**Background**

We make assembly and handling equipment and sell it through regional dealers, who install and service it. Their customers load machine tools, pack small goods and assemble electrical parts. They ask for a compact six-axis industrial robot arm that stands on the floor or on a low stand. Our existing controller, in its own cabinet, supplies 200 V and handles the safety functions.

**Goals**

- Payload 7 kg. Allowed load moments: 16.2 N m on the fourth and fifth axes, 6.86 N m on the sixth.
- Reach of at least 640 mm from the first axis to the wrist centre.
- Ranges of at least ±150°, −90° to +120° (from upright), −105° to +135° (from the stretched arm), ±240°, ±105° and ±320°.
- Speeds of at least 225°/s on the first three axes, 340°/s on the next two and 540°/s on the last.
- Repeatability ±0.03 mm.
- Every axis holds its load when power fails.
- Dealers' fitters change motors and wearing parts on site with hand tools.

**Constraints**

- 1,500 arms a year; works cost below €6,500 without controller.
- Mass up to 60 kg; no more than 260 mm wide from side to side, as arms stand in rows.
- Stand: four M10 bolts on a 160 mm square, and two 6 mm pins 184 mm apart, 66 mm ahead of the first axis.
- Tool flange to ISO 9409-1-31.5-4-M5.
- No cable or hose outside the arm. Ten signal lines and one 4 mm air line must reach the forearm.
- Dry factory, 5 to 40 °C, IP40, two shifts.
- We have machining, sheet metal, welding, painting and assembly. Regular suppliers cover castings, forgings, extrusions, plastics, rubber, electronics, surface treatment and drive components.

---

**What the payload asks of six joints**

The allowed 16.2 N m at J5 puts a 70 N load 16.2 / 70 = 0.23 m from that axis.

1. **Two links of 340 mm.** J2 stands 30 mm ahead of J1, and J4 lies 20 mm above J3. Stretched, the wrist centre is 30 + 340 + √(340² + 20²) = 711 mm from J1.

2. **Strain wave reducers with servo motors on every axis.** Planetary gears cost less, but their backlash counts at full reach: one arc minute at J2 is 0.2 mm at 680 mm, against ±0.03 mm asked. Each motor has a spring brake and an absolute encoder.

| Axis | Needed, N m | Motor × ratio × 0.75 | Reducer rated | Top speed, motor rpm / limit |
|---|---|---|---|---|
| J1 | acceleration only | 2.4 × 100 → 180 | 178 | 285°/s, 4,750 / 6,000 |
| J2 | 134 | 180 | 178 | 252°/s, 4,210 / 6,000 |
| J3 | 56 | 1.27 × 100 → 95 | 87 | 303°/s, 5,050 / 6,000 |
| J4 | 16.2 | 21 | 22 | 379°/s, 6,540 / 6,700 |
| J5 | 16.2 | 19.5 | 28 | 379°/s, 6,310 / 6,500 |
| J6 | 7.2 | 0.16 × 80 → 9.6 | 7.8 | 606°/s, 8,080 / 8,500 |

J2's load is 70 × (0.68 + 0.23) = 64 N m plus about 70 N m for the links, an estimate until they are weighed. J3's is 70 × (0.34 + 0.23) = 40 N m plus about 16. J6's includes 0.3 for its seal. J5's seals drag 0.06 N m on the input, which leaves (0.32 − 0.06) × 100 × 0.75 = 19.5. Eight M8 screws on a 62 mm circle take J2's output: at 17 kN each and friction 0.15 they hold 8 × 17,000 × 0.15 × 0.031 = 632 N m, against a peak of 433.

**Fitting the drives into 260 mm**

3. **Forks, not overhung links.** Links side by side would need only one bearing a joint. At J2, J3 and J5 I carry the moving link on both sides instead: reducer with crossed roller bearing on the left, thin ball bearing on a hollow trunnion on the right. The trunnions give the harness its way through. The ball bearings' inner rings slide 0.5 mm, so only the reducer fixes a link sideways.

4. **J2's motor lies inside the upper arm's hub.** On the outside, the 112 mm motor would start about where the reducer ends, 92 mm from the mid-plane, and reach 204; the width limit leaves 130. Inside, its end lies in the idle cheek's 122 mm bore, and it goes in and out that way.

5. **J1 and J3 are driven by belts.** A motor in line with J1 would block the harness, so it stands 85 mm behind the axis, beside a hollow reducer. J3's 1.7 kg motor sits 170 mm down the upper arm, which halves its lever about J2 and leaves the elbow free for J4's motor.

6. **J4 gets a 44:34 belt stage.** Its hollow reducer drags 0.25 N m on the input. At 1:1 it would give (0.48 × 0.97 − 0.25) × 80 × 0.75 = 13 N m, too little. With 44:34 it gives 21. The motor's aluminium plate lies on a milled rib, so that the elbow takes its heat.

7. **J5 by belt, J6 in line.** J5's 82 mm motor in line with its reducer would stand out beside the forearm; 99 mm behind the axis it lies across it. J6's motor fits inside the wrist body. Driving J6 from the elbow would save wrist mass, but needs bevel gears with backlash.

**Hollow links at 1,500 a year**

8. **Six sand castings in aluminium A356-T6:** base, shoulder, cheek, upper arm, elbow and forearm. Motors and reducers alone weigh 21 kg. The castings add roughly 20; in iron at the same walls they would add 54 and break the 60 kg limit. Pressure die casting can't form these closed hollows without splitting the links, and milling from solid turns most of each block into chips. Outer walls run from 13 mm in the base to 6 in the forearm. The upper arm's front and rear walls are 10.5, as they feed its lugs and bearing rings.

9. **Cast faces need room.** Each may be 1.5 mm out, so where cast faces of two links pass each other they stand at least 3 apart: 4 each side at the hub, 3.5 at the elbow. The milled wrist needs only 2.5.

10. **Seven ABS covers** close the openings for drives and harness. They are moulded 2.5 mm thick and lie on milled rims without gaskets.

**Keeping every line inside**

11. **Two bundles meet in a plug at J4.** The first, 21 mm across, passes J1 in a 30 mm tube, J2's trunnion and J3's 42 mm bore. The second, 13 mm across, passes J4 in a 15 mm tube and lies in two and a half slack turns, which are to take up ±270°. One unbroken harness would be simpler, but it would trap J4's belt. J6's two cables reach its motor through J5's 22 mm bore.

**Ends of travel**

12. At J1 a lug meets an M10 screw head just past ±170°. At J2 a milled pad lands on a polyurethane buffer half a degree past −100°. Elsewhere the controller sets the limits.

**Making**

- Castings: cored, hardened, milled, painted. Idle bearing seats are bored from the finished reducer seats, for alignment.
- Wrist body and J6 adapter: milled 6061. J6 housing, J2 adapter and the two hollow pulleys: turned and milled 6061.
- J3's and J5's trunnions, bearing ring and tool flange: turned C45; J2's trunnion is part of the cheek. Retainer: turned 42CrMo4.
- Motor plates: laser cut and tapped; steel, but aluminium at J4. Jack block: sawn steel.
- Panel, lid and closing plates: laser-cut sheet. Cable tubes: turned acetal. Battery board: FR4.
- Bought: motors, reducers, belts, the other six pulleys, bearings, seals, connectors, clips and screws.

**Assembly**

1. Bolt J1's reducer into the base; add its motor from below, and the belt.
2. Bolt on the shoulder, then the upper arm with J2's reducer. Add the idle cheek last, so that its trunnion finds the bearing without strain, then J2's motor.
3. Set the elbow in the fork; fit J3's and J4's drives.
4. Bolt on the forearm, set the wrist body between its legs, and fit J5's drive.
5. Fit panel and harness, and hold the harness on both sides of J1 to J4.
6. Build J6 on the bench, screw it into the wrist, plug it in and clamp its cables on both sides of J5.
7. Set the zeros of J2 to J6 with gauge pins and close the covers. The belts are tensioned as they are fitted.

**Check against the brief**

- Payload and moments: the drives carry the steady loads, by the table; bearings, castings and cycle loads to be tested.
- Reach: met, 711 mm.
- Ranges: met by the links, but not yet by the harness at J2 to J5 (see below), and with the harness's life at the ends to be tested: ±170°, −100° to +135°, −120° to +153°, ±270°, ±120°, ±360°.
- Speeds: met by motor and reducer limits. J1's wave generator runs at 4,750 of the 4,800 rpm allowed in grease.
- Repeatability: to be tested.
- Holding without power: a brake on every motor, which at J1, J3, J4 and J5 holds only through the belt; to be tested under load.
- Width: met, 232 mm across the shoulder with the arm facing forward. Mass: met on a budget of 51 kg; to be weighed.
- Stand, tool flange and user lines: met, with four 12 mm holes for M10 on a 160 mm square and two 6 mm pin holes 184 mm apart, 66 mm ahead of J1; four M5 on a 31.5 mm circle round a 40 mm spigot; a ten-pin socket and a 4 mm air port on the forearm.
- No outside lines: met, all pass through the joints' bores. IP40, cold start at 5 °C, motor heat at 40 °C and life over two shifts: to be tested.
- Service: missed for one motor. J1's comes out from below, so the arm must leave its stand. Before release, the base must be changed to let it out at the rear. Three things have to be worked out for that: the rear opening is 102 mm wide and the motor's plate 105, the plate's screws are turned from below, and the connector panel hangs on the harness. Each brake leaves with its motor, and taking off a belt frees its joint too, so the links beyond can drop on the fitter. The manual therefore has them let down first: J2 onto an end stop, and for J3 to J5 the forearm hanging straight down. The cells come out with a lid at the rear, and each can be changed while the other holds. Belt changes are to be tried.
- Cost: not costed, which is due before release against the €6,500; served by sand castings, one motor type for J1 and J2, laser-cut plates and catalogue drives.

Weak spots still open: J1's stop has no buffer; J2's front end, J3 and J5 stop metal on metal; J4 and J6 have no stop. Before release the first four need buffers sized for full speed, and J4 and J6 a stop that allows more than a turn, or a safety-rated limit if the controller has one. Nor do I accept the harness at J2: by estimate it bends to about R17 at the ends of travel, and its 5 mm motor cables need about 7.5 diameters, or R38, to flex for long. Before release its bow must get more room, for which the width limit leaves 14 mm on that side, and then pass a life test. The 4 mm cables beyond need R30. J4's coil, R29, tightens to about 29 × 2.5 / 3.25 = R22 at one end of travel, and the bends at J3 and J5 are drawn at R13: the coil must get wider and have more turns, and those bends need more room. None of the changes due before release is in the model yet: its base still lets J1's motor out only from below, its stops are as listed, and its harness still has the tight bow at J2 and the tight bends beyond.

design.py (build123d, millimetres) builds the pieces and their assembly, and ends with product, the parts list, where each made piece names the folder of its shop programs. Its other words: bodies: what moves as one, the first standing still; joins: how the copies of a body hold; joints: a tree, each at 0 in the pose drawn; couples: gears, screws, belts and cables; cables: drawn only; order: each copy with the way it comes from, and how far; show: about six seconds of the product at work; stands: false if it is held, hung or bolted down; mounted: what a wall, door or bench holds; yearly: how many are made in a year; spec: the ratings, loads, sizes and flows of such a product; drives: what moves each axis; tools: tool points with their payload. Part 1 of 4:

FILE: design.py
"""Six-axis industrial robot arm, 7 kg payload: six cored aluminium castings, moulded covers, servo motors and strain wave reducers."""

import math
from functools import cache
from itertools import accumulate, pairwise
from typing import NamedTuple

from build123d import *


# Every link is drawn with X forward, Y to the robot's left and Z up, the upper arm upright and the forearm level.
X, Y, Z = Vector(1, 0, 0), Vector(0, 1, 0), Vector(0, 0, 1)
LEFT, RIGHT = 1, -1
RISING = (Align.CENTER, Align.CENTER, Align.MIN)


def at(x, y, z, way=Z):
    """A place whose own z points the given way."""
    return Location(Plane((x, y, z), x_dir=Y if abs(way.X) > 0.5 else X, z_dir=way))


def polar(radius, degrees):
    return radius * math.cos(math.radians(degrees)), radius * math.sin(math.radians(degrees))


def circle(place, pcd, count, start=0):
    return [place * Pos(*polar(pcd / 2, start + 360 * k / count)) for k in range(count)]


def raised(places, height):
    return [place * Pos(0, 0, height) for place in places]


def hole_and_slot(places, d, depth):
    """For a pair of dowels: a reamed hole for the first, and for the second a slot of the same width that points at the first."""
    first, second = places
    toward = Plane(second).to_local_coords(first.position)
    floor = second * Rot(0, 0, math.degrees(math.atan2(toward.Y, toward.X))) * Pos(0, 0, -depth)
    return Holes([first], d, depth), Pocket(floor, d + DOWEL_TRAVEL, d, d / 2, depth)


# ---------------------------------------------------------------- kinds of machined features
class Spot(NamedTuple):
    """Round flats: all is cleared from each place up to height."""
    places: list
    d: float
    height: float


class Pocket(NamedTuple):
    """A flat with round corners, cleared from its place up to height."""
    place: Location
    length: float
    width: float
    radius: float
    height: float


class Bore(NamedTuple):
    """A seat, from its mouth down, with a lead-in chamfer."""
    place: Location
    d: float
    depth: float
    lead: float = 0.5


class Holes(NamedTuple):
    places: list
    d: float
    depth: float


class Threads(NamedTuple):
    """Tapped holes; blind ones are drilled three pitches deeper."""
    places: list
    m: float
    depth: float
    through: bool = False


PITCH = {2.5: 0.45, 3: 0.5, 4: 0.7, 5: 0.8, 6: 1, 8: 1.25, 10: 1.5, 12: 1, 16: 1.5}  # M12 and M16 are the connectors' fine threads
CLEAR = {2.5: 3, 3: 3.4, 4: 4.5, 5: 5.5, 6: 6.6, 8: 9}
HEAD = {2.5: (4.5, 2), 3: (5.5, 2.5), 4: (7, 3), 5: (8.5, 4), 6: (10, 5), 8: (13, 6), 10: (16, 8)}  # ISO 4762: head diameter, key
BUTTON_HEAD = {3: (5.7, 1.65, 2), 4: (7.6, 2.2, 2.5), 6: (10.5, 3.3, 4)}  # ISO 7380: diameter, height, key
SUNK_HEAD, HEXAGON_HEAD = (6.72, 2), (5.5, 2)  # M3 to ISO 10642: diameter, key; to ISO 4017: across flats, height
LEAD = 0.5  # lead-in chamfer
EDGE_BREAK = 0.4  # on cut edges that a hand meets; on the castings it is milled but not drawn
PLAY, CLOSE = 0.03, 0.01  # off the diameter of a pilot or a trunnion; and of the fits that centre a wave generator on a motor's shaft
# An idle bearing's seat is bored this much under its outside diameter, +0.02; retaining compound holds the ring when the casting is warm
SEAT_TIGHT = {146: 0.04, 100: 0.03, 65: 0.02}
FLOAT = 0.5  # the reducer locates a link along its axis; the idle bearing's inner ring slides on its trunnion by this much
STOCK, RIM_STOCK = 2.5, 2  # on cast faces that are machined, and on the rims under the covers
DRAFT = 1.2
BEAD = 0.7  # height of a parting line, and depth of a seam, on a casting
DOWEL_TRAVEL = 1  # a dowel's slot is this much longer than wide
ZERO_PIN = 4  # a gauge pin of this size through two links sets a joint's zero


# ---------------------------------------------------------------- bought drives
class Servo(NamedTuple):
    """AC servo motor: square flange, spigot, keyed shaft; behind the stator lie the brake and the encoder."""
    square: float
    spigot: float
    spigot_l: float
    pcd: float
    screws: int
    m: float
    flange: float
    stator: float
    brake: float
    encoder: float
    shaft: float
    shaft_l: float
    key: float
    plug: float
    end_m: float = 0
    paired: float = 0  # if both sockets stand side by side on the stator: how far behind the flange

    @property
    def holes(self):
        """Where its screws meet the face that it sits on."""
        return circle(Pos(), self.pcd, self.screws, 45)

    @property
    def end(self):
        return Threads([at(0, 0, self.shaft_l)], self.end_m, 2.5 * self.end_m, True)


class Reducer(NamedTuple):
    """Strain wave unit with crossed roller bearing and seals. The flange's rear face lies on z = 0, the output face at out."""
    size: int
    od: float
    flange: float
    pcd: float
    screws: int
    m: float
    body: float
    back: float
    out: float
    out_d: float
    out_pcd: float
    out_screws: int
    out_m: float
    shaft: float
    shaft_end: float
    bore: float = 0
    in_d: float = 0
    in_pcd: float = 0
    in_m: float = 0
    proud: float = 2.5  # the output stands out of its housing, and is its link's pilot
    wall: float = 0  # the rear wall with the input's bearings, and the output's disc, where they are not the usual ones
    disc: float = 0

    @property
    def cup_r(self):
        return self.size * 6 // 5

    @property
    def mouth(self):
        """Where the flexspline's cup ends and the rear wall begins."""
        return (self.wall or self.size // 5) - self.back

    @property
    def floor(self):
        """The underside of the output's disc."""
        return self.out - (self.disc or 2 * self.out_m + 3)

    @property
    def wave_w(self):
        return self.size * 3 // 8

    @property
    def output(self):
        return Threads(circle(at(0, 0, self.out), self.out_pcd, self.out_screws), self.out_m, self.out - self.floor - 1.5, True)

    @property
    def input(self):
        return Threads(circle(at(0, 0, -self.shaft_end, -Z), self.in_pcd, 6), self.in_m, self.shaft_end - self.back + 1.5, True)


class Teeth(NamedTuple):
    """HTD tooth form: the belt's land and back from its pitch line, its round tooth, and the pulley's groove with its flared flanks and tip radii."""
    pitch: float
    land: float
    back: float
    tooth: float
    height: float
    groove: float
    depth: float
    flare: float
    tip: float


class Belt(NamedTuple):
    """An endless belt; teeth are those of the reducer's pulley."""
    form: Teeth
    width: float
    teeth: int
    motor_teeth: int
    length: int
    pulley_w: float

    @property
    def driver(self):
        """The same stage, for the sizes of the motor's pulley."""
        return self._replace(teeth=self.motor_teeth)

    @property
    def pitch_r(self):
        return self.form.pitch * self.teeth / (2 * math.pi)

    @property
    def tip_r(self):
        return self.pitch_r - self.form.land

    @property
    def centres(self):
        run, step = self.length - math.pi * (self.pitch_r + self.driver.pitch_r), self.pitch_r - self.driver.pitch_r
        return (run + math.sqrt(run ** 2 - 8 * step ** 2)) / 4


class Clip(NamedTuple):
    """P-clip: the bundle that it grips, its band's width, the reach from its screw to the loop's middle, and its screw."""
    d: float
    band: float
    reach: float
    m: float

    @property
    def height(self):
        return self.d / 2 + CLIP_T


class Tube(NamedTuple):
    """Cable tube of a hollow joint. Its collar lies on z = 0, shut in between the reducer's output and the link; its nose is pressed into the link."""
    d: float
    bore: float
    length: float
    nose: float

    @property
    def collar(self):
        return self.d + 4.5


COLLAR_T, COLLAR_ROOM, TUBE_TIGHT = 2, 2.2, 0.04
CLIP, SMALL_CLIP, CLIP_T = Clip(21, 12, 20, 5), Clip(8.5, 9, 10, 3), 1.2
POST, TIE = (5, 10, 8), (1.2, 3.6)  # hexagon post that holds the harness: thread, its length, across flats; a tie's thickness and width
SPACER = (10, 5.3, 0, 3)  # under the post of J2: outside, bore, from, to
WASHERS = {3: (7, 3.2, 0, 0.5), 4: (9, 4.3, 0, 0.8), 5: (10, 5.3, 0, 1)}  # ISO 7089, likewise: on the motor plates' slots, and on the ends of the harness's posts
# Motors are short builds for robots, on the usual servo flanges. The reducers of J1 to J3 have high-torque long cups, whose sets are 44 (size 32) and 37 (size 25) long;
# that of J5 has a flat set, 14 long, between its output bearing and its input's. Their teeth and rolling elements are left out
MOTOR_750 = Servo(80, 70, 3, 90, 4, 5, 7, 56, 32, 24, 16, 30, 5, 10, end_m=5)  # J1 and J2
MOTOR_400 = Servo(60, 50, 3, 70, 4, 4, 7, 60, 30, 22, 14, 21, 5, 8)  # J3
MOTOR_100 = Servo(40, 30, 2.5, 46, 2, 3, 5, 44, 22, 16, 8, 25, 3, 6)  # J5
MOTOR_150 = MOTOR_100._replace(stator=56)  # J4
MOTOR_50 = Servo(38, 30, 2.5, 45, 2, 3, 4.5, 38, 16, 14, 6, 11, 2, 3.5, end_m=3, paired=25)  # J6
PAIRED_SOCKET, PAIRED_PITCH = (6.6, 10), 7.2  # across and along the motor
J1_UNIT = Reducer(32, 147, 11, 132, 12, 5, 115, 32.5, 25, 97, 72, 12, 6, 44, 39.5, 36, 54, 45, 4)  # hollow
J2_UNIT = Reducer(32, 138, 12, 125, 12, 6, 113, 12, 45, 86, 62, 8, 8, 30, 17, wall=3)  # 62 long, takes the motor's shaft
J3_UNIT = Reducer(25, 107, 10, 96, 10, 4, 86, 0, 52, 67, 38, 10, 6, 14, 12, wall=7, disc=13)  # 52 long, with input shaft
J4_UNIT = Reducer(17, 84, 7, 74, 12, 3, 64, 28.5, 20, 54, 40, 12, 3, 24, 35.5, 19, 32, 25.5, 3)  # hollow
J5_UNIT = Reducer(20, 70, 14, 63, 8, 3, 56, 3, 27, 46, 24, 12, 3, 8, 11.5, proud=4.5, wall=7)  # flat, 30 long, with input shaft
HTD_5M, HTD_3M = Teeth(5, 0.57, 1.17, 3, 2, 3.2, 2.16, 6, 0.48), Teeth(3, 0.38, 0.8, 1.95, 1.17, 2.1, 1.28, 10, 0.3)
J1_BELT, J3_BELT = Belt(HTD_5M, 15, 40, 40, 370, 19), Belt(HTD_5M, 9, 22, 22, 450, 11.4)
J4_BELT, J5_BELT = Belt(HTD_3M, 9, 44, 34, 213, 12), Belt(HTD_3M, 6, 24, 24, 270, 8)
J2_BEARING, J3_BEARING, J5_BEARING, J6_BEARING = (130, 146, 8), (80, 100, 10), (50, 65, 7), (40, 51, 5)  # bore, outside, width; J3 has a 61816, J5 a 61810

# ---------------------------------------------------------------- axes
J2_AHEAD, J2_HEIGHT = 30, 395
UPPER_ARM, ELBOW_OFFSET, FOREARM, FLANGE_FACE = 340, 20, 340, 80
POSE = {"J1": -11, "J2": -30, "J3": 123, "J4": 0, "J5": 20, "J6": 0}  # J3 counts from the stretched arm
RANGE = {"J1": (-170, 170), "J2": (-100, 135), "J3": (-120, 153), "J4": (-270, 270), "J5": (-120, 120), "J6": (-360, 360)}
RATIO = {"J1": 100, "J2": 100, "J3": 100, "J4": 80, "J5": 100, "J6": 80}

BASE = Rot(0, 0, -90)
SHOULDER = BASE * Rot(0, 0, POSE["J1"])
ARM = SHOULDER * Pos(J2_AHEAD, 0, J2_HEIGHT) * Rot(0, POSE["J2"], 0)
ELBOW = ARM * Pos(0, 0, UPPER_ARM) * Rot(0, POSE["J3"] - 90, 0)
FORE = ELBOW * Pos(0, 0, ELBOW_OFFSET) * Rot(POSE["J4"], 0, 0)
WRIST = FORE * Pos(FOREARM, 0, 0) * Rot(0, POSE["J5"], 0)
TOOL = WRIST * at(0, 0, 0, X)  # the round pieces of J6 have z along the tool axis, from the wrist centre


def across(x, z, radius, tilt):
    """The two ends of a barrel's diameter in the side view."""
    dx, dz = polar(radius, tilt)
    return x + dx, z + dz, x - dx, z - dz


# ---------------------------------------------------------------- outer shapes
# A row is a section: two points of the side outline (x, z, x, z), the half width, the corner radius, and the angles at which the
# rim leaves the parting, the corner begins and the corner ends.
DRUM_R, BASE_TOP = 110, 197.5
BOX_ROWS = [(-30, -30, -30, 195, 69, 14, DRAFT, 4, 89), (-105, -30, -105, 195, 67.5, 14, DRAFT, 4, 89),
            (-135, -30, -135, 193, 66.5, 14, DRAFT, 4, 89), (-165, -30, -165, 183, 65.5, 14, DRAFT, 4, 89)]
SHOULDER_ROWS = [(DRUM_R, 190, -DRUM_R, 190, DRUM_R, DRUM_R, 0, 42, 62), (DRUM_R, 236, -DRUM_R, 246, DRUM_R, DRUM_R, 0, 42, 62),
                 (102, 270, -105, 291, 112, 68, 0.6, 31, 68), (92, 300, -91, 339, 114, 36, DRAFT, 16, 75), (94, 328, -71, 384, 115.5, 19, DRAFT, 8, 79),
                 (*across(J2_AHEAD, J2_HEIGHT, 85, -27), 116, 14, DRAFT, 6, 80)]
SADDLE_ROWS = [(x, z, x, 640, half, 22, 3, 9, 89.7) for x, z, half in (
    (135, 228, 73), (110, 241, 73), (81, 258, 73), (50, 273, 73), (0, 274, 74), (-60, 273, 79), (-95, 267, 82), (-135, 244, 82))]
HUB_R = 83.5
ARM_ROWS = [(*across(0, 0, HUB_R, 18), 59.5, 3, DRAFT, 2, 89.3), (67, 54, -87, 25, 59.5, 3, DRAFT, 2, 89.3), (58, 82, -91, 80, 60, 4, DRAFT, 2, 89),
            (52, 108, -92, 110, 66, 6, DRAFT, 3, 87), (48, 135, -92, 135, 78, 8, DRAFT, 3, 85), (46, 165, -91, 165, 92, 10, DRAFT, 4, 83),
            (48, 202, -88, 204, 101, 11, DRAFT, 4, 82), (53, 242, -84, 250, 103, 12, DRAFT, 4, 82), (64, 290, -79, 304, 103, 12, DRAFT, 4, 82),
            (*across(0, UPPER_ARM, 74, -8), 102, 12, DRAFT, 4, 82)]
BELT_ROWS = [(*row[:4], row[4] + {135: 2, 165: 3.5}.get(row[1], 0), *row[5:]) for row in ARM_ROWS]  # the left cover is fuller over the J3 motor's pulley
LEG_INSIDE = 58
SCOOP_ROWS = [(x, z, x + polar(270, lean)[0], z + polar(270, lean)[1], LEG_INSIDE, corner, 2, 14, 89.8) for x, z, lean, corner in (
    (84, 72, 28, 46), (59, 83, 28, 46), (38, 105, 28, 46), (20, 146, 29, 46), (7, 192, 33, 42), (-5, 218, 56, 34), (-28, 227, 92, 22), (-60, 213, 116, 17), (-112, 182, 120, 19))]
ELBOW_HALF = 54.5
ELBOW_ROWS = [(*across(0, 0, 73, 94), ELBOW_HALF, 6, DRAFT, 3, 88), (55, 74.5, 55, -63.5, ELBOW_HALF, 10, DRAFT, 5, 87), (116, 75, 116, -44.5, ELBOW_HALF, 17, DRAFT, 9, 85)]
FORE_ROWS = [(100, 55, 100, -68.5, 54.5, 17, DRAFT, 9, 85), (150, 54.5, 150, -61, 55, 15, DRAFT, 7, 85), (197, 53.5, 197, -56.5, 55, 12, DRAFT, 5, 85),
             (270, 52, 270, -53, 55, 11, DRAFT, 4, 85), (*across(FOREARM, 0, 49, 90), 55, 10, DRAFT, 4, 85)]
J5_COVER_SIDE = (66.5, 22)  # half width and corner radius of the left cover, which is fuller over the J5 belt
J5_COVER_ROWS = [*FORE_ROWS[1:3], *((*row[:4], *J5_COVER_SIDE, *row[6:]) for row in [(225, 53, 225, -55, 55, 11, DRAFT, 4.5, 85), *FORE_ROWS[3:]])]
BASE_WALL, BOX_WALL, SHOULDER_WALL, SADDLE_WALL, ARM_WALL, SCOOP_WALL, ELBOW_WALL, FORE_WALL = 13, 10, 10, 8, 10.5, 7, 7.5, 6
ARM_SIDE_WALL = 9.5  # the upper arm's front and rear walls are thicker, as they feed its lugs and rings

# ---------------------------------------------------------------- covers
COVER_WALL, SIDE_SEAM, COVER_M = 2.5, 0.3, 3  # a cover lies all round on a milled rim, and its end wall stands in a milled step
SILL = 4  # the ledge that carries the rim on under that wall: its thickness, and its width to either side of the step
COVER_BOSS, COVER_WELL, COVER_SPOT, COVER_LUG = 9.6, 6.4, 10.5, 13
COVER_FILLET = COVER_WALL / 2  # inside, where the end wall meets the skin


class Cover(NamedTuple):
    """A lid that is cut from its link's skin. In frame, z is the way it comes off. rim: its joint as (y, z) of the frame;
    plan: its outline as (x, y, corner radius); feet: where its screws hold it down."""
    frame: Location
    rim: list
    plan: list
    feet: list

    @property
    def places(self):
        return [self.frame * Pos(foot) for foot in self.feet]

    @property
    def spots(self):
        return Spot(self.places, COVER_SPOT, 8)

    @property
    def threads(self):
        return Threads(self.places, COVER_M, 7)


def side_cover(side, rim, plan, feet):
    """A cover on the left or right, given in the link's x and z."""
    return Cover(at(0, 0, 0, side * Y), [(-side * z, y) for z, y in rim], [(x, -side * z, r) for x, z, r in plan], [(x, -side * z, y) for x, z, y in feet])


SHOULDER_COVER = side_cover(LEFT, [(280, 102), (540, 102)], [(-53, 341, 48), (122, 341, 58), (122, 500, 5), (-53, 500, 5)], [(37, 457, 100), (89, 374, 100), (-35, 376, 100)])
CHEEK_COVER = side_cover(RIGHT, [(240, 102), (540, 102)], [(-92, 306, 34), (96, 306, 34), (135, 380, 5), (135, 500, 5), (-92, 500, 5)],
                         [(63, 454, 100), (-21, 441, 100), (68, 322, 100), (-52, 326, 100)])
ARM_RIM = [(70, 68), (153, 68), (178, 80), (205, 86), (245, 88), (480, 88)]  # level at its lower end, where the step is milled
ARM_MOUTH = ((-78, 34), (56, ARM_RIM[0][1] + RIM_STOCK + 1), (110, 160))  # the core opens the flaring wall there: ranges of x, y and z
ARM_LUG, ARM_LUG_DEPTH, ARM_LUG_WEB = 10, 12, 8  # the covers' lugs are no thicker than the wall that feeds them, and a web ties each to it
ARM_PLAN = [(-110, 143, 5), (-25, 126, 170), (70, 145, 5), (100, 440, 5), (-110, 440, 5)]
BELT_PLAN = [(x, z - 6, r) for x, z, r in ARM_PLAN]  # the left cover reaches down past the J3 motor
BELT_COVER = side_cover(LEFT, ARM_RIM, BELT_PLAN, [(61, UPPER_ARM, 86.5), (-61, UPPER_ARM, 86.5), (33, 178, 77), (-75, 202, 83), (-77, 153, 66.5)])
HARNESS_COVER = side_cover(RIGHT, ARM_RIM, ARM_PLAN, [(61, UPPER_ARM, 86.5), (-61, UPPER_ARM, 86.5), (33, 183, 78), (-75, 190, 80), (15, 158, 66.5)])
ELBOW_BACK = -48
ELBOW_COVER = Cover(at(0, 0, 0, -X), [(-120, -ELBOW_BACK), (120, -ELBOW_BACK)], [], [(y, z, -ELBOW_BACK - 1.5) for y in (-44, 44) for z in (-40, 40)])
FORE_COVER_X = 197
FORE_PLAN = [(FORE_COVER_X, -70, 2), (410, -70, 2), (410, 70, 2), (FORE_COVER_X, 70, 2)]
FORE_FEET = [(206.5, 42, 41.5), (206.5, -45, 41.5), (FOREARM + 30, 27, 41.5), (FOREARM + 26, -31, 41.5)]
FORE_COVERS = {side: side_cover(side, [(-110, 43), (110, 43)], FORE_PLAN, FORE_FEET) for side in (LEFT, RIGHT)}

# ---------------------------------------------------------------- base and J1
FOOT, FOOT_R, FOOT_T, PAD_T, PAD_CORNER = 200, 20, 29, 15, (55, 66)
BASE_LOW_R, BASE_BACK = 96, -156
FLOOR_T, DECK_T, FRAME_T = 13, 12.5, 10
BASE_RIB, BASE_RIB_TURNS = [(70, 5), (120, 5), (120, 190), (73, 190)], (-90, -45, 0, 45, 90)
FOOT_HOLES = Holes([at(x, y, 0, -Z) for x in (-80, 80) for y in (-80, 80)], 12, PAD_T + 2)  # for M10 on a 160 square
FOOT_DOWELS = Holes([at(66, y, 0, -Z) for y in (-92, 92)], 6, PAD_T + 2)  # 6 H7, 184 apart
HATCH, HATCH_W = [(-138, -10), (60, -10), (60, FLOOR_T + 2), (-138, FLOOR_T + 2)], 108  # cored
HATCH_RECESS = Pocket(at(-38, 0, 4.5, -Z), 228, 122, 12, 4.5)
BOTTOM_T = 2
BOTTOM_THREADS = Threads([at(x, y, HATCH_RECESS.height, -Z) for x in (-145, 68) for y in (-34, 34)], 4, 7.5)
J1_AT = at(0, 0, BASE_TOP)
J1_SEAT = Bore(J1_AT, J1_UNIT.body, DECK_T)
J1_THREADS = Threads(circle(J1_AT, J1_UNIT.pcd, J1_UNIT.screws), J1_UNIT.m, DECK_T, True)
STOP_AT = at(-121, 0, BASE_TOP)
STOP_THREAD = Threads([STOP_AT], 10, 22, True)
THICK_PLATE, COOLING_PLATE, SLOT_TRAVEL = 5, 5, 3  # motor plates of steel, and that of J4 of aluminium
J1_DRIVE = at(0, 0, 151) * Rot(0, 0, 180)  # middle of the belt; x points to the motor
J1_MOTOR = at(-J1_BELT.centres, 0, 130)
J1_PLATE, J1_PLATE_SLOTS = (84, 105), [(x, y) for x in (-22, 22) for y in (-46.5, 46.5)]
J1_PLATE_THREADS = Threads([J1_MOTOR * Pos(x, y, THICK_PLATE) * Rot(180, 0, 0) for x, y in J1_PLATE_SLOTS], 5, 13)
J1_PLATE_SPOTS = Spot(J1_PLATE_THREADS.places, 14.5, 4)
HARNESS_Z, HARNESS_TURN, HARNESS_HELD = 55, 35, 34  # its level run toward J1, and how far from J1 the clip holds it
BASE_CLIP = Spot([Rot(0, 0, HARNESS_TURN + 90) * at(-CLIP.reach, HARNESS_HELD, HARNESS_Z + CLIP.height, -Z)], 14.5, 4)
BASE_CLIP_THREAD = Threads(BASE_CLIP.places, CLIP.m, 7)
PANEL_T, PANEL_SIZE, PANEL_R = 3, (126, 176), 10
PANEL = at(BASE_BACK, 0, 93, -X)  # x runs to the robot's left, y downward
WINDOW, WINDOW_W = [(BASE_BACK - 10, 14), (BASE_BACK + FRAME_T + 2, 14), (BASE_BACK + FRAME_T + 2, 173), (BASE_BACK - 10, 173)], 102  # cored
PANEL_SPOTS = [(y, z) for y in (-57.5, 57.5) for z in (-74, 0, 74)]
PANEL_THREADS = Threads([PANEL * Pos(p) for p in PANEL_SPOTS], 4, 8.5)
MAIN_AT, MAIN_SIZE, MAIN_CUTOUT, MAIN_PITCH = (-25, 31), (43, 93, 44), (35, 66), (32, 83)  # size 10B bulkhead housing
MAIN_SPOTS = [(MAIN_AT[0] + i * MAIN_PITCH[0] / 2, MAIN_AT[1] + j * MAIN_PITCH[1] / 2) for i in (-1, 1) for j in (-1, 1)]
AIR_AT, AIR_SIZE, AIR_CUTOUT, AIR_PITCH = (30, 56), (35, 25, 24), 14, 34
AIR_SPOTS = [(AIR_AT[0], AIR_AT[1] + j * AIR_PITCH / 2) for j in (-1, 1)]
USER_AT, BUTTON_AT, EARTH_AT = (-27, -66), (-27, -36), (-6, -48)
USER_M, BUTTON_M, AIR_PORT_M = 16, 12, 10
LID_AT, LID, LID_R, LID_PITCH, LID_OPENING = (27, -23.5), (113, 48), 4, 105, (97, 40)  # upright in the panel; it comes off with the battery board
LID_SPOTS = [(i * LID_PITCH / 2, 0) for i in (-1, 1)]
ON_LID = Pos(LID_AT) * Rot(0, 0, -90)
BOARD, BOARD_R, BOARD_T, STANDOFF = (94, 37), 2, 1.6, (4.2, 10)
BOARD_PLUG, PLUG_PITCH = (-32.5, -8), 2.5
BOARD_SPOTS = [(x, y) for x in (-43, 43) for y in (-7.5, 7.5)]
POST_HOLES = Holes([at(x, y, PANEL_T) for x, y in BOARD_SPOTS], STANDOFF[0], PANEL_T)
LID_POST_HOLES = Holes([ON_LID * at(x, y, PANEL_T) for x, y in LID_SPOTS], STANDOFF[0], PANEL_T)
CELLS = [(-16.4, y) for y in (8.8, -8.8)]  # plus poles of two AA holders
CELL_PEGS, CELL_PEG_D = [(x + u, y + v) for x, y in CELLS for u, v in ((2.75, 6), (49.2, -6))], 2.6

# ---------------------------------------------------------------- shoulder and J2
# Cast faces scatter by up to 1.5 each: between two links they run 3 apart or more, and 2.5 from a machined face
SKIRT_Z, SPLIT_Y, CHEEK_INSIDE = BASE_TOP + 1, -54, 63.5
CHEEK_PAD = ((84.5, CHEEK_INSIDE), (152, 87))  # radius and y of the cone that clears the arm's flare
J1_FACE = BASE_TOP + J1_UNIT.out
TABLE_Z = (224.5, 236)  # the plate that J1 carries
LUG = [(104, SKIRT_Z - 6), (126, SKIRT_Z - 6), (126, 216), (104, 236)]
LUG_W = 22
J1_BOSS_FACE = Spot([at(0, 0, J1_FACE - 2, -Z)], 112, 4)
J1_PILOT = Bore(J1_BOSS_FACE.places[0], J1_UNIT.out_d, 2)
J1_HEADS = Spot([at(0, 0, 234)], 84, 6)
J1_HOLES = Holes(circle(J1_HEADS.places[0], J1_UNIT.out_pcd, J1_UNIT.out_screws), CLEAR[J1_UNIT.out_m], 234 - J1_FACE)
J1_TUBE = Tube(34, 30, 88, J1_HOLES.depth + 3)
J1_COLLAR_ROOM = Spot([at(0, 0, J1_FACE + COLLAR_ROOM, -Z)], J1_TUBE.collar + 1, COLLAR_ROOM)
J1_TUBE_SEAT = Bore(J1_COLLAR_ROOM.places[0], J1_TUBE.d, J1_HOLES.depth - COLLAR_ROOM)
SHOULDER_EARTH = Threads([J1_HEADS.places[0] * Pos(0, 25) * Rot(0, 0, 75)], 5, J1_HOLES.depth, True)
SADDLE_CAP = (90, 6)
SADDLE_CAP_SEAT = Spot([at(0, 0, 268)], SADDLE_CAP[0], 14)
SADDLE_OPENING = Bore(SADDLE_CAP_SEAT.places[0], 85, 8, 0)
CHEEK_SPOTS, CHEEK_GRIP = [(x, z) for x in (-87, 87) for z in (232, 247)], 7
CHEEK_THREADS = Threads([at(x, SPLIT_Y, z, -Y) for x, z in CHEEK_SPOTS], 5, 11)
CHEEK_WELLS = Spot(raised(CHEEK_THREADS.places, CHEEK_GRIP), 9.5, 16)
CHEEK_HOLES = Holes(CHEEK_WELLS.places, CLEAR[5], CHEEK_GRIP)
DOWEL, DOWEL_SPOTS = (4, 16), [(x, 230) for x in (-66, 66)]
SHOULDER_DOWELS = Holes([at(x, SPLIT_Y, z, -Y) for x, z in DOWEL_SPOTS], DOWEL[0] - 0.02, 10)
CHEEK_DOWEL, CHEEK_SLOT = hole_and_slot([at(x, SPLIT_Y, z, Y) for x, z in DOWEL_SPOTS], DOWEL[0] + 0.03, 10)
OVAL, OVAL_T, OVAL_PITCH, OVAL_Y, OVAL_Z = (48, 26), 2, 27, 106, 232
OVAL_POCKETS = {s: Pocket(at(0, s * OVAL_Y, OVAL_Z, s * Y), OVAL[0] + 1, OVAL[1] + 1, OVAL[1] / 2 + 0.5, 8) for s in (LEFT, RIGHT)}
OVAL_THREADS = {s: Threads(circle(OVAL_POCKETS[s].place, OVAL_PITCH, 2), 4, 7.5) for s in (LEFT, RIGHT)}
CHEEK_BLANK_WELL = Spot([at(43, -96, OVAL_Z, -Y)], 7, 10)
CHEEK_BLANK = Threads(CHEEK_BLANK_WELL.places, 3, 7)
J2_SEAT_Y = 47
J2_AT = at(0, J2_SEAT_Y, 0, Y)  # in the upper arm
J2_FACE = J2_SEAT_Y + J2_UNIT.out
J2_CUP_R, J2_CUP_Y = 65, 101.5
J2_HEAD_ROOM = Spot([at(J2_AHEAD, 66, J2_HEIGHT, -Y)], 139, 8)
J2_NOSE_ROOM = Spot([at(J2_AHEAD, J2_FACE - 2, J2_HEIGHT, -Y)], J2_UNIT.body + 3, 26)
J2_PILOT = Bore(J2_NOSE_ROOM.places[0], J2_UNIT.out_d, 2)
J2_HEADS = Spot([at(J2_AHEAD, J2_FACE + 10, J2_HEIGHT, Y)], 88, 4)
J2_HOLES = Holes(circle(J2_HEADS.places[0], J2_UNIT.out_pcd, J2_UNIT.out_screws), CLEAR[J2_UNIT.out_m], 10)
J2_BEARING_Y = -58  # its outer side
J2_TRUNNION_D, J2_TRUNNION_SHOULDER = J2_BEARING[0] - PLAY, 135
J2_TRUNNION_BORE = Bore(at(J2_AHEAD, J2_BEARING_Y + J2_BEARING[2], J2_HEIGHT, Y), 122, 22, 1)  # smooth; the harness passes it, and beside that the J2 motor on its adapter
EYE_SPOTS = {s: Spot([at(J2_AHEAD, s * 80, 473.5)], 21, 4) for s in (LEFT, RIGHT)}  # for two lifting eyes M8 to DIN 580; set screws close them
EYE_THREADS = {s: Threads(EYE_SPOTS[s].places, 8, 14) for s in (LEFT, RIGHT)}
J2_ZERO_R = 78
CHEEK_ZERO = Holes([at(J2_AHEAD, -CHEEK_INSIDE, J2_HEIGHT - J2_ZERO_R, Y)], ZERO_PIN, SADDLE_WALL + 0.5)
CHEEK_CLIP = Spot([at(-CLIP.reach, -76, 325, -Y)], 18, 4)
CHEEK_CLIP_THREAD = Threads(CHEEK_CLIP.places, CLIP.m, 7)

# ---------------------------------------------------------------- upper arm and J3
HUB_RING_Y = 31
J2_RECESS = Spot([J2_AT], J2_UNIT.od + 2, 15)
J2_SEAT = Bore(J2_AT, J2_UNIT.body, J2_SEAT_Y - HUB_RING_Y)
J2_THREADS = Threads(circle(J2_AT, J2_UNIT.pcd, J2_UNIT.screws), J2_UNIT.m, J2_SEAT.depth, True)
J2_BEARING_FACE = Spot([at(0, J2_BEARING_Y, 0, -Y)], 152, 4)
J2_BEARING_SEAT = Bore(J2_BEARING_FACE.places[0], J2_BEARING[1] - SEAT_TIGHT[J2_BEARING[1]], J2_BEARING[2])
J2_BEARING_LIP = Bore(J2_BEARING_SEAT.place * Pos(0, 0, -J2_BEARING[2]), 141, 5, 0)
J2_ADAPTER, J2_ADAPTER_FLATS = (112, 9, 100), 86  # diameter, thickness, bolt circle; its flats let it past the harness
J2_RING, J2_GROOVE, J2_ADAPTER_PILOT = (78, 1.5), (2, 1.2), 2.5  # O-ring round the adapter's pilot, and its groove
J2_MOTOR_RING = (MOTOR_750.spigot, 1.5)  # O-ring round the motor's spigot, in a step of the same section
J2_ADAPTER_BORE = 34
J2_MOTOR = J2_AT * Pos(0, 0, -J2_UNIT.back - J2_ADAPTER[1]) * Rot(0, 0, 180)  # its plugs face the rear
J2_ADAPTER_HOLES = Holes([at(*polar(J2_ADAPTER[2] / 2, turn), 0, -Z) for turn in (-20, 20, 160, 200)], CLEAR[5], J2_ADAPTER[1])
J2_POST_X, J2_POST_L, J2_TIE_TURN = 47, 90, 100  # the harness's post stands ahead of the motor; the harness lies along it, this far round from the front
J2_BOW_Y = -99  # of the harness's free bow, between the encoder and the cheek's cover
J2_POST_THREAD = Threads([J2_MOTOR.inverse() * at(J2_POST_X, J2_MOTOR.position.Y, 0, -Y)], POST[0], J2_ADAPTER[1], True)
J2_ADAPTER_THREADS = Threads(circle(at(0, 0, 0, -Z), MOTOR_750.pcd, MOTOR_750.screws, 45), MOTOR_750.m, J2_ADAPTER[1], True)
J2_REAR = Threads([J2_AT.inverse() * J2_MOTOR * p for p in raised(J2_ADAPTER_HOLES.places, -J2_ADAPTER[1])], 5, 9, True)  # in the reducer
ARM_BLANK_WELL = Spot([at(39, -59, 104, -Y)], 7, 12)
ARM_BLANK = Threads(ARM_BLANK_WELL.places, 3, 7)
ARM_BLANK_BOSS = 11
ARM_GATE = ((-92.2, -88), (-12.5, 12.5), (98.5, 117.5))  # the casting's gate is milled down to a low pad on the back: ranges of x, y and z
# Just past the rear end of J2's range, the gate's pad lands square on a buffer on the saddle, so that the arm cannot come down on its covers
BUFFER, BUFFER_STUD, BUFFER_PAST, BUFFER_REACH = (20, 10), (6, 10), 0.5, 111  # diameter and height; thread and length; degrees past the range; how far up the arm
BUFFER_AT = Pos(J2_AHEAD, 0, J2_HEIGHT) * Rot(0, RANGE["J2"][0] - BUFFER_PAST, 0) * at(ARM_GATE[0][0] - BUFFER[1], 0, BUFFER_REACH, X)  # in the shoulder
BUFFER_BOSS, BUFFER_SEAT = 22, Spot([BUFFER_AT], 25, 4)
BUFFER_THREAD = Threads([BUFFER_AT], BUFFER_STUD[0], 11, True)
J3_LOOP = 42  # radius of the harness's loop round J3
ARM_CLIP = Spot([at(CLIP.reach - J3_LOOP, -74, 250, -Y)], 14.5, 4)
ARM_CLIP_THREAD = Threads(ARM_CLIP.places, CLIP.m, 7)
ARM_EARTH = Spot([at(-8, -74, 262, -Y)], 14.5, 4)
ARM_EARTH_THREAD = Threads(ARM_EARTH.places, 5, 8)
J3_ZERO_AT = (30, -52)  # from J3, with the forearm level
ARM_ZEROS = [Holes([at(0, -60, -J2_ZERO_R, -Y)], ZERO_PIN, 9), Holes([at(J3_ZERO_AT[0], -65.5, UPPER_ARM + J3_ZERO_AT[1], -Y)], ZERO_PIN, 8)]
SWEEP_R = 68  # the forearm's rear corners roll within this radius
LEG_RELIEF, RELIEF_WALL = (72, 104), 5.5  # the legs are hollowed for them: radius, and where along the forearm that begins
J3_SEAT_Y = 64
J3_RECESS = Spot([at(0, J3_SEAT_Y, UPPER_ARM, Y)], J3_UNIT.od + 2, 28)
J3_SEAT = Bore(J3_RECESS.places[0], J3_UNIT.body, J3_SEAT_Y - LEG_INSIDE + 1)
J3_TURN = 101  # from forward, round the left side's z, to the motor
J3_THREADS = Threads(circle(J3_SEAT.place, J3_UNIT.pcd, J3_UNIT.screws, J3_TURN), J3_UNIT.m, J3_SEAT.depth, True)
J3_AT = J3_SEAT.place * Rot(0, 0, J3_TURN) * Pos(0, 0, J3_UNIT.flange) * Rot(180, 0, 0)
J3_DRIVE = at(0, 80.3, UPPER_ARM, Y) * Rot(0, 0, J3_TURN)
J3_PLATE_AT = at(0, 65, UPPER_ARM, Y) * Rot(0, 0, J3_TURN) * Pos(J3_BELT.centres, 0)  # x points away from J3
J3_MOTOR_TURN = -41  # its flats follow the roof of the crotch
J3_MOTOR = J3_PLATE_AT * Rot(0, 0, J3_MOTOR_TURN)
J3_PLATE_SLOTS = [(-31, -45), (-66, -21), (-62, 21)]
J3_PLATE = [(-26, -56), (-78, -27), (-73, 29), (-2, 42), (45, 2), (8, -41)]
J3_PLATE_THREADS = Threads([J3_PLATE_AT * Pos(p) for p in J3_PLATE_SLOTS], 4, 8.5)
J3_PLATE_POST = 11  # across the cast posts that carry the plate
J3_PLATE_SPOTS = Spot(J3_PLATE_THREADS.places, 18, 4)
J3_BEARING_Y = -70  # its outer side
J3_BEARING_FACE = Spot([at(0, J3_BEARING_Y, UPPER_ARM, -Y)], 109, 22)
J3_BEARING_SEAT = Bore(J3_BEARING_FACE.places[0], J3_BEARING[1] - SEAT_TIGHT[J3_BEARING[1]], J3_BEARING[2])
J3_BEARING_LIP = Bore(J3_BEARING_SEAT.place * Pos(0, 0, -J3_BEARING[2]), 95, 4, 0)
J3_FEED_RIB = ((-6, 6), (-68, -60), (UPPER_ARM + 52, UPPER_ARM + 66))  # feeds the bearing's ring from the top wall: ranges of x, y and z

# ---------------------------------------------------------------- elbow and J4
ELBOW_FRONT, ELBOW_BULKHEAD = 107.5, 92
J3_FACE = J3_SEAT_Y + J3_UNIT.flange - J3_UNIT.out
J3_NOSE_ROOM = Spot([at(0, J3_FACE + 2, 0, Y)], J3_UNIT.body + 2, ELBOW_HALF - J3_FACE)
J3_PILOT = Bore(J3_NOSE_ROOM.places[0], J3_UNIT.out_d, 2)
J3_HOLES = Holes(circle(at(0, J3_FACE, 0, Y), J3_UNIT.out_pcd, J3_UNIT.out_screws), CLEAR[J3_UNIT.out_m], 6)
J3_HEADS = Spot([at(0, J3_FACE - J3_HOLES.depth, 0, -Y)], 50, 4)
J3_DATUM = Holes([at(0, J3_FACE, 0, Y)], 12, J3_HOLES.depth)  # reamed with the pilot; the trunnion's seat is centred on it
ELBOW_ZERO = Holes([at(J3_ZERO_AT[0], -ELBOW_HALF, J3_ZERO_AT[1], -Y)], ZERO_PIN, 9)
ELBOW_CLIP = Spot([at(CLIP.height, -35.5, 10 + CLIP.reach, -X)], 12.5, 4)
ELBOW_CLIP_THREAD = Threads(ELBOW_CLIP.places, CLIP.m, 7)
ELBOW_EARTH = Spot([at(6, 4, 38, -X)], ELBOW_CLIP.d, 4)
ELBOW_EARTH_THREAD = Threads(ELBOW_EARTH.places, 5, 8)
# The harness parts on the axis of J4, so that the J4 belt and the forearm come off with a plug. The socket's ear is screwed to a lug under the roof
JUNCTION_AT, JUNCTION, JUNCTION_PILOT = at(8, 0, ELBOW_OFFSET, X), (18, 22, 20), 6  # the face between both halves; width, height and length of each; how far they engage
JUNCTION_EAR, JUNCTION_EAR_D, JUNCTION_EAR_T, JUNCTION_ENTRY = (-17, 9), 9, 3, (-10, -3)  # the ear beside and above the axis; the side entry behind the face and below the axis
JUNCTION_LUG = Spot([JUNCTION_AT * Pos(JUNCTION_EAR) * Rot(180, 0, 0)], ELBOW_CLIP.d, 4)
JUNCTION_THREAD = Threads(JUNCTION_LUG.places, 4, 8.5)
ELBOW_BLANK_SEAT = Spot([at(50, 0, 72.8)], 14, 3)
ELBOW_BLANK = Threads(ELBOW_BLANK_SEAT.places, 6, 7.5, True)


class Trunnion(NamedTuple):
    """Hollow pin of a joint's idle side. It stands on z = 0; its head keeps the bearing from wandering out."""
    d: float
    length: float
    head_d: float
    head_t: float
    pilot: float
    bore: float
    pcd: float
    screws: int
    m: float
    grip: float


J3_TRUNNION = Trunnion(J3_BEARING[0] - PLAY, 17, 85, 1.5, 52, 42, 66, 6, 4, 13)
J3_TRUNNION_FACE = Spot([at(0, J3_BEARING_Y - FLOAT + J3_TRUNNION.length, 0, -Y)], 82, 4)
J3_TRUNNION_SEAT = Bore(J3_TRUNNION_FACE.places[0], J3_TRUNNION.pilot, 8.5)
J3_TRUNNION_THREADS = Threads(circle(J3_TRUNNION_SEAT.place, J3_TRUNNION.pcd, J3_TRUNNION.screws, 30), J3_TRUNNION.m, J3_TRUNNION_SEAT.depth, True)
J4_SEAT_X = 100
J4_AT = at(J4_SEAT_X, 0, ELBOW_OFFSET, X)
J4_RECESS = Spot([J4_AT], J4_UNIT.od + 2, ELBOW_FRONT - J4_SEAT_X)
J4_SEAT = Bore(J4_AT, J4_UNIT.body, J4_SEAT_X - ELBOW_BULKHEAD)
J4_THREADS = Threads(circle(J4_AT, J4_UNIT.pcd, J4_UNIT.screws), J4_UNIT.m, J4_SEAT.depth, True)
J4_MARK_R, J4_MARK_L = 55, 5  # the gauge pin lies in a groove across the joint, on top
ELBOW_MARK = Spot([at(ELBOW_FRONT - J4_MARK_L, 0, ELBOW_OFFSET + J4_MARK_R, X)], ZERO_PIN, J4_MARK_L)
J4_TURN = -107
J4_DRIVE = at(58.5, 0, ELBOW_OFFSET, X) * Rot(0, 0, J4_TURN)
J4_MOTOR = at(44, 0, ELBOW_OFFSET, X) * Pos(*polar(J4_BELT.centres, J4_TURN))
# The plate lies with heat paste on a milled rib and a lug, so that the elbow is the motor's heat sink
J4_PLATE_SLOTS = [(-24, 4), (-24, 19), (24, -12)]
J4_PLATE_BACK = J4_MOTOR * Pos(0, 0, COOLING_PLATE) * Rot(180, 0, 0)
J4_PLATE_THREADS = Threads([J4_PLATE_BACK * Pos(x, -y) for x, y in J4_PLATE_SLOTS], 3, 8)
J4_PLATE_SPOTS = Spot(J4_PLATE_THREADS.places[-1:], ELBOW_CLIP.d, 4)
J4_RIB_Z, J4_RIB_T, J4_BELT_ROOM = (-26, 10), 13, 4  # its ends, its thickness, and the room outside the belt's pitch line
J4_RIB_FACE = Pocket(at(J4_PLATE_BACK.position.X, -33.5, sum(J4_RIB_Z) / 2, -X) * Rot(0, 0, 90), J4_RIB_Z[1] - J4_RIB_Z[0] + 20, 20, 10, 4)

# ---------------------------------------------------------------- forearm and J5
FORE_BACK, FORE_BULKHEAD = ELBOW_FRONT + 1, 129
J4_FACE = J4_SEAT_X + J4_UNIT.out
FORE_MARK = Spot([at(FORE_BACK + J4_MARK_L, 0, J4_MARK_R, -X)], ZERO_PIN, J4_MARK_L)
J4_HEAD_ROOM = Spot([at(111.5, 0, 0, -X)], J4_RECESS.d, 111.5 - FORE_BACK)
J4_NOSE_ROOM = Spot([at(J4_FACE - 2, 0, 0, -X)], J4_UNIT.body + 3, 7)
J4_PILOT = Bore(J4_NOSE_ROOM.places[0], J4_UNIT.out_d, 2)
J4_HOLES = Holes(circle(at(J4_FACE, 0, 0, -X), J4_UNIT.out_pcd, J4_UNIT.out_screws), CLEAR[J4_UNIT.out_m], 7)
J4_TUBE = Tube(17.5, 15, 80, J4_HOLES.depth + 3)  # reaches well past the pulley's screws
J4_COLLAR_ROOM = Spot([at(J4_FACE + COLLAR_ROOM, 0, 0, -X)], J4_TUBE.collar + 1, COLLAR_ROOM)
J4_TUBE_SEAT = Bore(J4_COLLAR_ROOM.places[0], J4_TUBE.d, J4_HOLES.depth - COLLAR_ROOM)
FORK_CAP = (47, 4)
J4_HEADS = Spot([at(J4_FACE + J4_HOLES.depth, 0, 0, X)], FORK_CAP[0], 160)  # its drill also opens the fork's floor
FORK_INSIDE, FORK_RELIEF, FORK_FLOOR = 29.5, (53, 35.5), FOREARM - 60  # relief for the flange's ring: from this radius, this half width
FORK = [(FORK_FLOOR, -27), (FORK_FLOOR - 28, -75), (FOREARM + 75, -75), (FOREARM + 75, 75), (FORK_FLOOR - 28, 75), (FORK_FLOOR, 27)]
J5_SEAT_Y = 37
J5_RECESS = Spot([at(FOREARM, J5_SEAT_Y, 0, Y)], J5_UNIT.od + 1, 8)
J5_SEAT = Bore(J5_RECESS.places[0], J5_UNIT.body, J5_SEAT_Y - FORK_INSIDE)
J5_THREADS = Threads(circle(J5_SEAT.place, J5_UNIT.pcd, J5_UNIT.screws), J5_UNIT.m, J5_SEAT.depth, True)
J5_AT = J5_SEAT.place * Pos(0, 0, J5_UNIT.flange) * Rot(180, 0, 0)
J5_DRIVE = at(FOREARM, 58.5, 0, Y) * Rot(0, 0, 180)
J5_MOTOR = at(FOREARM - J5_BELT.centres, J5_SEAT_Y, 0, Y) * Rot(0, 0, 180)  # x points to the elbow
J5_PLATE, J5_PLATE_SLOTS = (48, 64), [(x, y) for x in (-14, 14) for y in (-27, 27)]
J5_WEB_T, J5_WEB_X = 7.5, 205
J5_WEB_FACE = Pocket(J5_MOTOR * Pos(5.5, 0), 65, 68, 6, 4)
J5_PLATE_THREADS = Threads([J5_MOTOR * Pos(p) for p in J5_PLATE_SLOTS], 3, J5_WEB_T, True)
BLOCK, BLOCK_PITCH = (8, 26, 8), 17  # the jack screw's block
BLOCK_AT = J5_MOTOR * Pos(32, 0)
BLOCK_THREADS = Threads(circle(BLOCK_AT, BLOCK_PITCH, 2, 90), 3, J5_WEB_T, True)
JACK_THREAD = Threads([at(J5_PLATE[0] / 2, 0, THICK_PLATE / 2, X)], 3, 9, True)
J5_BEARING_Y = -39  # its outer side
J5_BEARING_FACE = Spot([at(FOREARM, J5_BEARING_Y, 0, -Y)], 68, 8)

J5_BEARING_SEAT = Bore(J5_BEARING_FACE.places[0], J5_BEARING[1] - SEAT_TIGHT[J5_BEARING[1]], J5_BEARING[2])
J5_BEARING_LIP = Bore(J5_BEARING_SEAT.place * Pos(0, 0, -J5_BEARING[2]), 61, 4, 0)
J5_ZERO_AT = (-29, 29)  # from J5, with the wrist stretched
FORE_ZERO = Holes([at(FOREARM + J5_ZERO_AT[0], -38, J5_ZERO_AT[1], -Y)], ZERO_PIN, 9)
J4_COIL, FORE_POST_L = 29, 40  # radius of the harness's coil ahead of J4, and length of the post that its end is tied to
FORE_POST = Spot([at(211, J5_SEAT_Y - J5_WEB_T + 1.5, -J4_COIL, -Y)], 11, 3)
FORE_POST_THREAD = Threads(FORE_POST.places, POST[0], J5_WEB_T - 1.5, True)
FORE_EARTH = Spot([at(245, -31, 36, -Y)], 14.5, 4)
FORE_EARTH_THREAD = Threads(FORE_EARTH.places, 5, 8)
J6_PAIR = (-45, -27)  # y and z of J6's two cables in the idle leg
FORE_CLIP = Spot([at(250, J6_PAIR[0] + SMALL_CLIP.height, J6_PAIR[1] - SMALL_CLIP.reach, -Y)], 10.5, 4)
FORE_CLIP_THREAD = Threads(FORE_CLIP.places, SMALL_CLIP.m, 7)
USER_SPOT, AIR_SPOT = Spot([at(215, 16, 52)], 22, 4), Spot([at(242, 16, 51.5)], 16, 4)
USER_THREAD, AIR_THREAD = Threads(USER_SPOT.places, USER_M, 8, True), Threads(AIR_SPOT.places, AIR_PORT_M, 8, True)

# ---------------------------------------------------------------- wrist and J6
WRIST_R, WRIST_W, WRIST_FRONT, WRIST_CHIN = 47.5, 54, 26, 39
J5_PILOT = Bore(at(0, WRIST_W / 2, 0, Y), J5_UNIT.out_d, WRIST_W / 2 - (J5_SEAT_Y + J5_UNIT.flange - J5_UNIT.out), 0.3)
J5_HOLES = Holes(circle(J5_PILOT.place * Pos(0, 0, -J5_PILOT.depth), J5_UNIT.out_pcd, J5_UNIT.out_screws), CLEAR[J5_UNIT.out_m], 3)
J5_TRUNNION = Trunnion(J5_BEARING[0] - PLAY, FLOAT - J5_BEARING_Y - WRIST_W / 2, 54, 1.5, 30, 22, 39, 4, 3, 10)
J5_TRUNNION_TURN = 45
CABLE_BAR, CABLE_BAR_ARCH, CABLE_BAR_PITCH = (7, 21, 6), (8, 3.3), 15  # clamp for J6's two cables on the trunnion's head, behind its bore
CABLE_BAR_AT = Rot(0, 0, -J5_TRUNNION_TURN) * Pos(-15.5, 0, J5_TRUNNION.length + J5_TRUNNION.head_t)
CABLE_BAR_THREADS = Threads(circle(CABLE_BAR_AT, CABLE_BAR_PITCH, 2, 90), 3, 6)
J5_TRUNNION_SEAT = Bore(at(0, -WRIST_W / 2, 0, -Y), J5_TRUNNION.pilot, WRIST_W - J5_PILOT.depth - J5_HOLES.depth)  # its floor seats the output's screws
MOTOR_POCKET = Pocket(at(-29, 0, 0, X), 39.4, 53, 8.2, WRIST_FRONT + 29)
ENCODER_POCKET = Spot([at(-42.6, 0, 0, X)], 30, 13.6)
PLUG_CHANNEL = Spot([at(-40.5, -9.8, 0, X)], 30, WRIST_FRONT + 40.5)  # the motor's bare sockets slide in along it, and stop under the trunnion's bore
WRIST_ZERO = Holes([at(J5_ZERO_AT[0], -WRIST_W / 2, J5_ZERO_AT[1], -Y)], ZERO_PIN, 5)
J5_TRUNNION_THREADS = Threads(circle(J5_TRUNNION_SEAT.place, J5_TRUNNION.pcd, J5_TRUNNION.screws, J5_TRUNNION_TURN), J5_TRUNNION.m, (WRIST_W - MOTOR_POCKET.length) / 2, True)
ADAPTER_SPOTS = [(-17, -33), (17, -33), (-23.3, 27.5), (23.3, 27.5)]
ADAPTER_THREADS = Threads([at(WRIST_FRONT, y, z, X) for y, z in ADAPTER_SPOTS], 2.5, 10.5)
WRIST_DOWEL, WRIST_DOWEL_SPOTS = (3, 10), [(17.5, 29.8), (-7, -34.5)]  # they locate the J6 drive on the wrist
WRIST_DOWELS = Holes([at(WRIST_FRONT, y, z, X) for y, z in WRIST_DOWEL_SPOTS], WRIST_DOWEL[0] - 0.02, 6)
ADAPTER_DOWEL, ADAPTER_SLOT = hole_and_slot([at(y, z, WRIST_FRONT, -Z) for y, z in WRIST_DOWEL_SPOTS], WRIST_DOWEL[0] + 0.01, 5.5)
ADAPTER_T = 10.5
ADAPTER = [(-27, 34, 3), (-27, -20, 10), (-21, -WRIST_CHIN, 5), (21, -WRIST_CHIN, 5), (27, -20, 10), (27, 34, 3)]
RING_D, RING_PCD, RING_Z, RING_FACE, NECK_Z = 65.5, 59.3, 65.5, 70.5, 56
RING_LONG = [side * turn for side in (1, -1) for turn in (45, 67.5, 90, 112.5, 135)]  # these screws reach into the adapter
RING_SHORT = [78.75 + 90 * k for k in range(4)]
RING_PINS = [side * turn for side in (1, -1) for turn in (56.25, 123.75)]  # a gauge in these holes and the flange's pin hole sets the zero of J6
CUP_D, CUP_W, CUP_PCD, CUP_PD, CUP_LENGTH = 50, 6, 44, 35.6, 18.5  # strain wave component set 14
CUP_BORE, CUP_BOSS, CUP_BOSS_PCD, CUP_BOSS_T, CUP_ROOM = 11, 23, 17, 3, 1  # only the boss touches the flange; the diaphragm round it has room to flex
RETAINER, RETAINER_PCD, RETAINER_SUNK = (43.5, 3), 33, 0.1
PINCH = 0.1  # gap under each of the bearing's two clamping rings; the bearing may be 0.075 under its width
J6_BEARING_Z = 61.5
J6_BEARING_TOP, HUB_Z, CUP_END = J6_BEARING_Z + J6_BEARING[2], J6_BEARING_Z + PINCH, J6_BEARING_Z - RETAINER[1] - CUP_ROOM
CUP_Z = CUP_END - CUP_LENGTH  # the circular spline's seat
FLANGE_SEAL, SEAL_Z, SEAL_WALL = (45, 52, 4), 68, 1.2  # rotary shaft seal: bore, outside, width; its seat in the bearing ring
HOUSING_Z = WRIST_FRONT + ADAPTER_T  # a film of liquid gasket closes this joint
J6_RING, J6_GROOVE = (33, 1), (1.5, 0.75)  # O-ring under the motor's flange, and its groove
ADAPTER_RECESS = Bore(at(0, 0, HOUSING_Z), CUP_D, 7, 0.3)
ADAPTER_BORE = Bore(at(0, 0, HOUSING_Z - ADAPTER_RECESS.depth), MOTOR_50.spigot, ADAPTER_T - ADAPTER_RECESS.depth, 0.2)  # H6, bored in one set-up with the spline's pilot
ADAPTER_MOUTH = ADAPTER_BORE._replace(place=at(0, 0, WRIST_FRONT, -Z), lead=0.3)  # its lead-in for the motor's spigot
ADAPTER_HOLES = Holes([at(y, z, HOUSING_Z) for y, z in ADAPTER_SPOTS], CLEAR[2.5], ADAPTER_T)
ADAPTER_MOTOR = Threads(circle(ADAPTER_BORE.place, MOTOR_50.pcd, MOTOR_50.screws, 45), MOTOR_50.m, ADAPTER_BORE.depth, True)
ADAPTER_RING = Threads([at(*polar(RING_PCD / 2, turn), HOUSING_Z) for turn in RING_LONG], 2.5, ADAPTER_T, True)
HOUSING_FACE = RING_Z - PINCH
HOUSING_HOLES = Holes([at(*polar(RING_PCD / 2, turn), HOUSING_FACE) for turn in RING_LONG], CLEAR[2.5], HOUSING_FACE - HOUSING_Z)
HOUSING_RING = Threads([at(*polar(RING_PCD / 2, turn), HOUSING_FACE) for turn in RING_SHORT], 2.5, 6)
HOUSING_CUP = Threads(circle(at(0, 0, CUP_Z, -Z), CUP_PCD, 6), 3, 7)
HOUSING_BORES = (38, 47)  # round the cup, and round the retainer
# Tool flange to ISO 9409-1-31.5-4-M5
SPIGOT, CENTRE_BORE, DISC = (40, 5), (20, 5), (53, 2.5)
FLANGE_THREADS = Threads(circle(at(0, 0, FLANGE_FACE), 31.5, 4, 45), 5, 6)
FLANGE_PIN = Holes([at(31.5 / 2, 0, FLANGE_FACE)], 5, 5)
FLANGE_CUP = Threads(circle(at(0, 0, CUP_END, -Z), CUP_BOSS_PCD, 6), 3, 10)  # the cup's boss goes on degreased: six screws at 4 kN hold 30 N m
FLANGE_CUP_PILOTS = Holes(FLANGE_CUP.places, 2.5, FLANGE_FACE - CENTRE_BORE[1] - CUP_END)
FLANGE_RETAINER = Threads(circle(at(0, 0, HUB_Z, -Z), RETAINER_PCD, 8, 22.5), 3, 6)
FLANGE_BORE, FLANGE_PILOT_L, FLANGE_SHOULDER = 5, 4, 44
FLANGE_PLUG = Threads([at(0, 0, FLANGE_FACE - CENTRE_BORE[1])], 6, 9)  # the gear is greased through here


# ================================================================ sculpted bodies
def section(row, wall, sides):
    """The twelve arcs of a section, set in by wall, and at left and right by sides."""
    x0, z0, x1, z1, half, corner, *turns = row
    first, second = Vector(x0, 0, z0), Vector(x1, 0, z1)
    middle, along = (first + second) / 2, (first - second).normalized()
    depth, half, corner = (first - second).length / 2 - wall, half - sides, max(corner - wall, 2)
    turns = [math.radians(t) for t in (*turns, 90)]
    du = [math.cos(a) - math.cos(b) for a, b in pairwise(turns)]
    dy = [math.sin(b) - math.sin(a) for a, b in pairwise(turns)]
    u, y, det = depth - corner * du[1], half - corner * dy[1], du[0] * dy[2] - du[2] * dy[0]
    radii = ((u * dy[2] - y * du[2]) / det, corner, (y * du[0] - u * dy[0]) / det)
    quarter = [(depth, 0)]
    for radius, (a, b) in zip(radii, pairwise(turns)):
        u, y = quarter[-1]
        quarter += [(u - radius * (math.cos(a) - math.cos(t)), y + radius * (math.sin(t) - math.sin(a))) for t in ((a + b) / 2, b)]
    left = quarter + [(-u, y) for u, y in quarter[-2::-1]]
    points = [middle + along * u + Y * y for u, y in left + [(u, -y) for u, y in left[-2::-1]]]
    return [Edge.make_three_point_arc(*points[k:k + 3]) for k in range(0, 24, 2)]
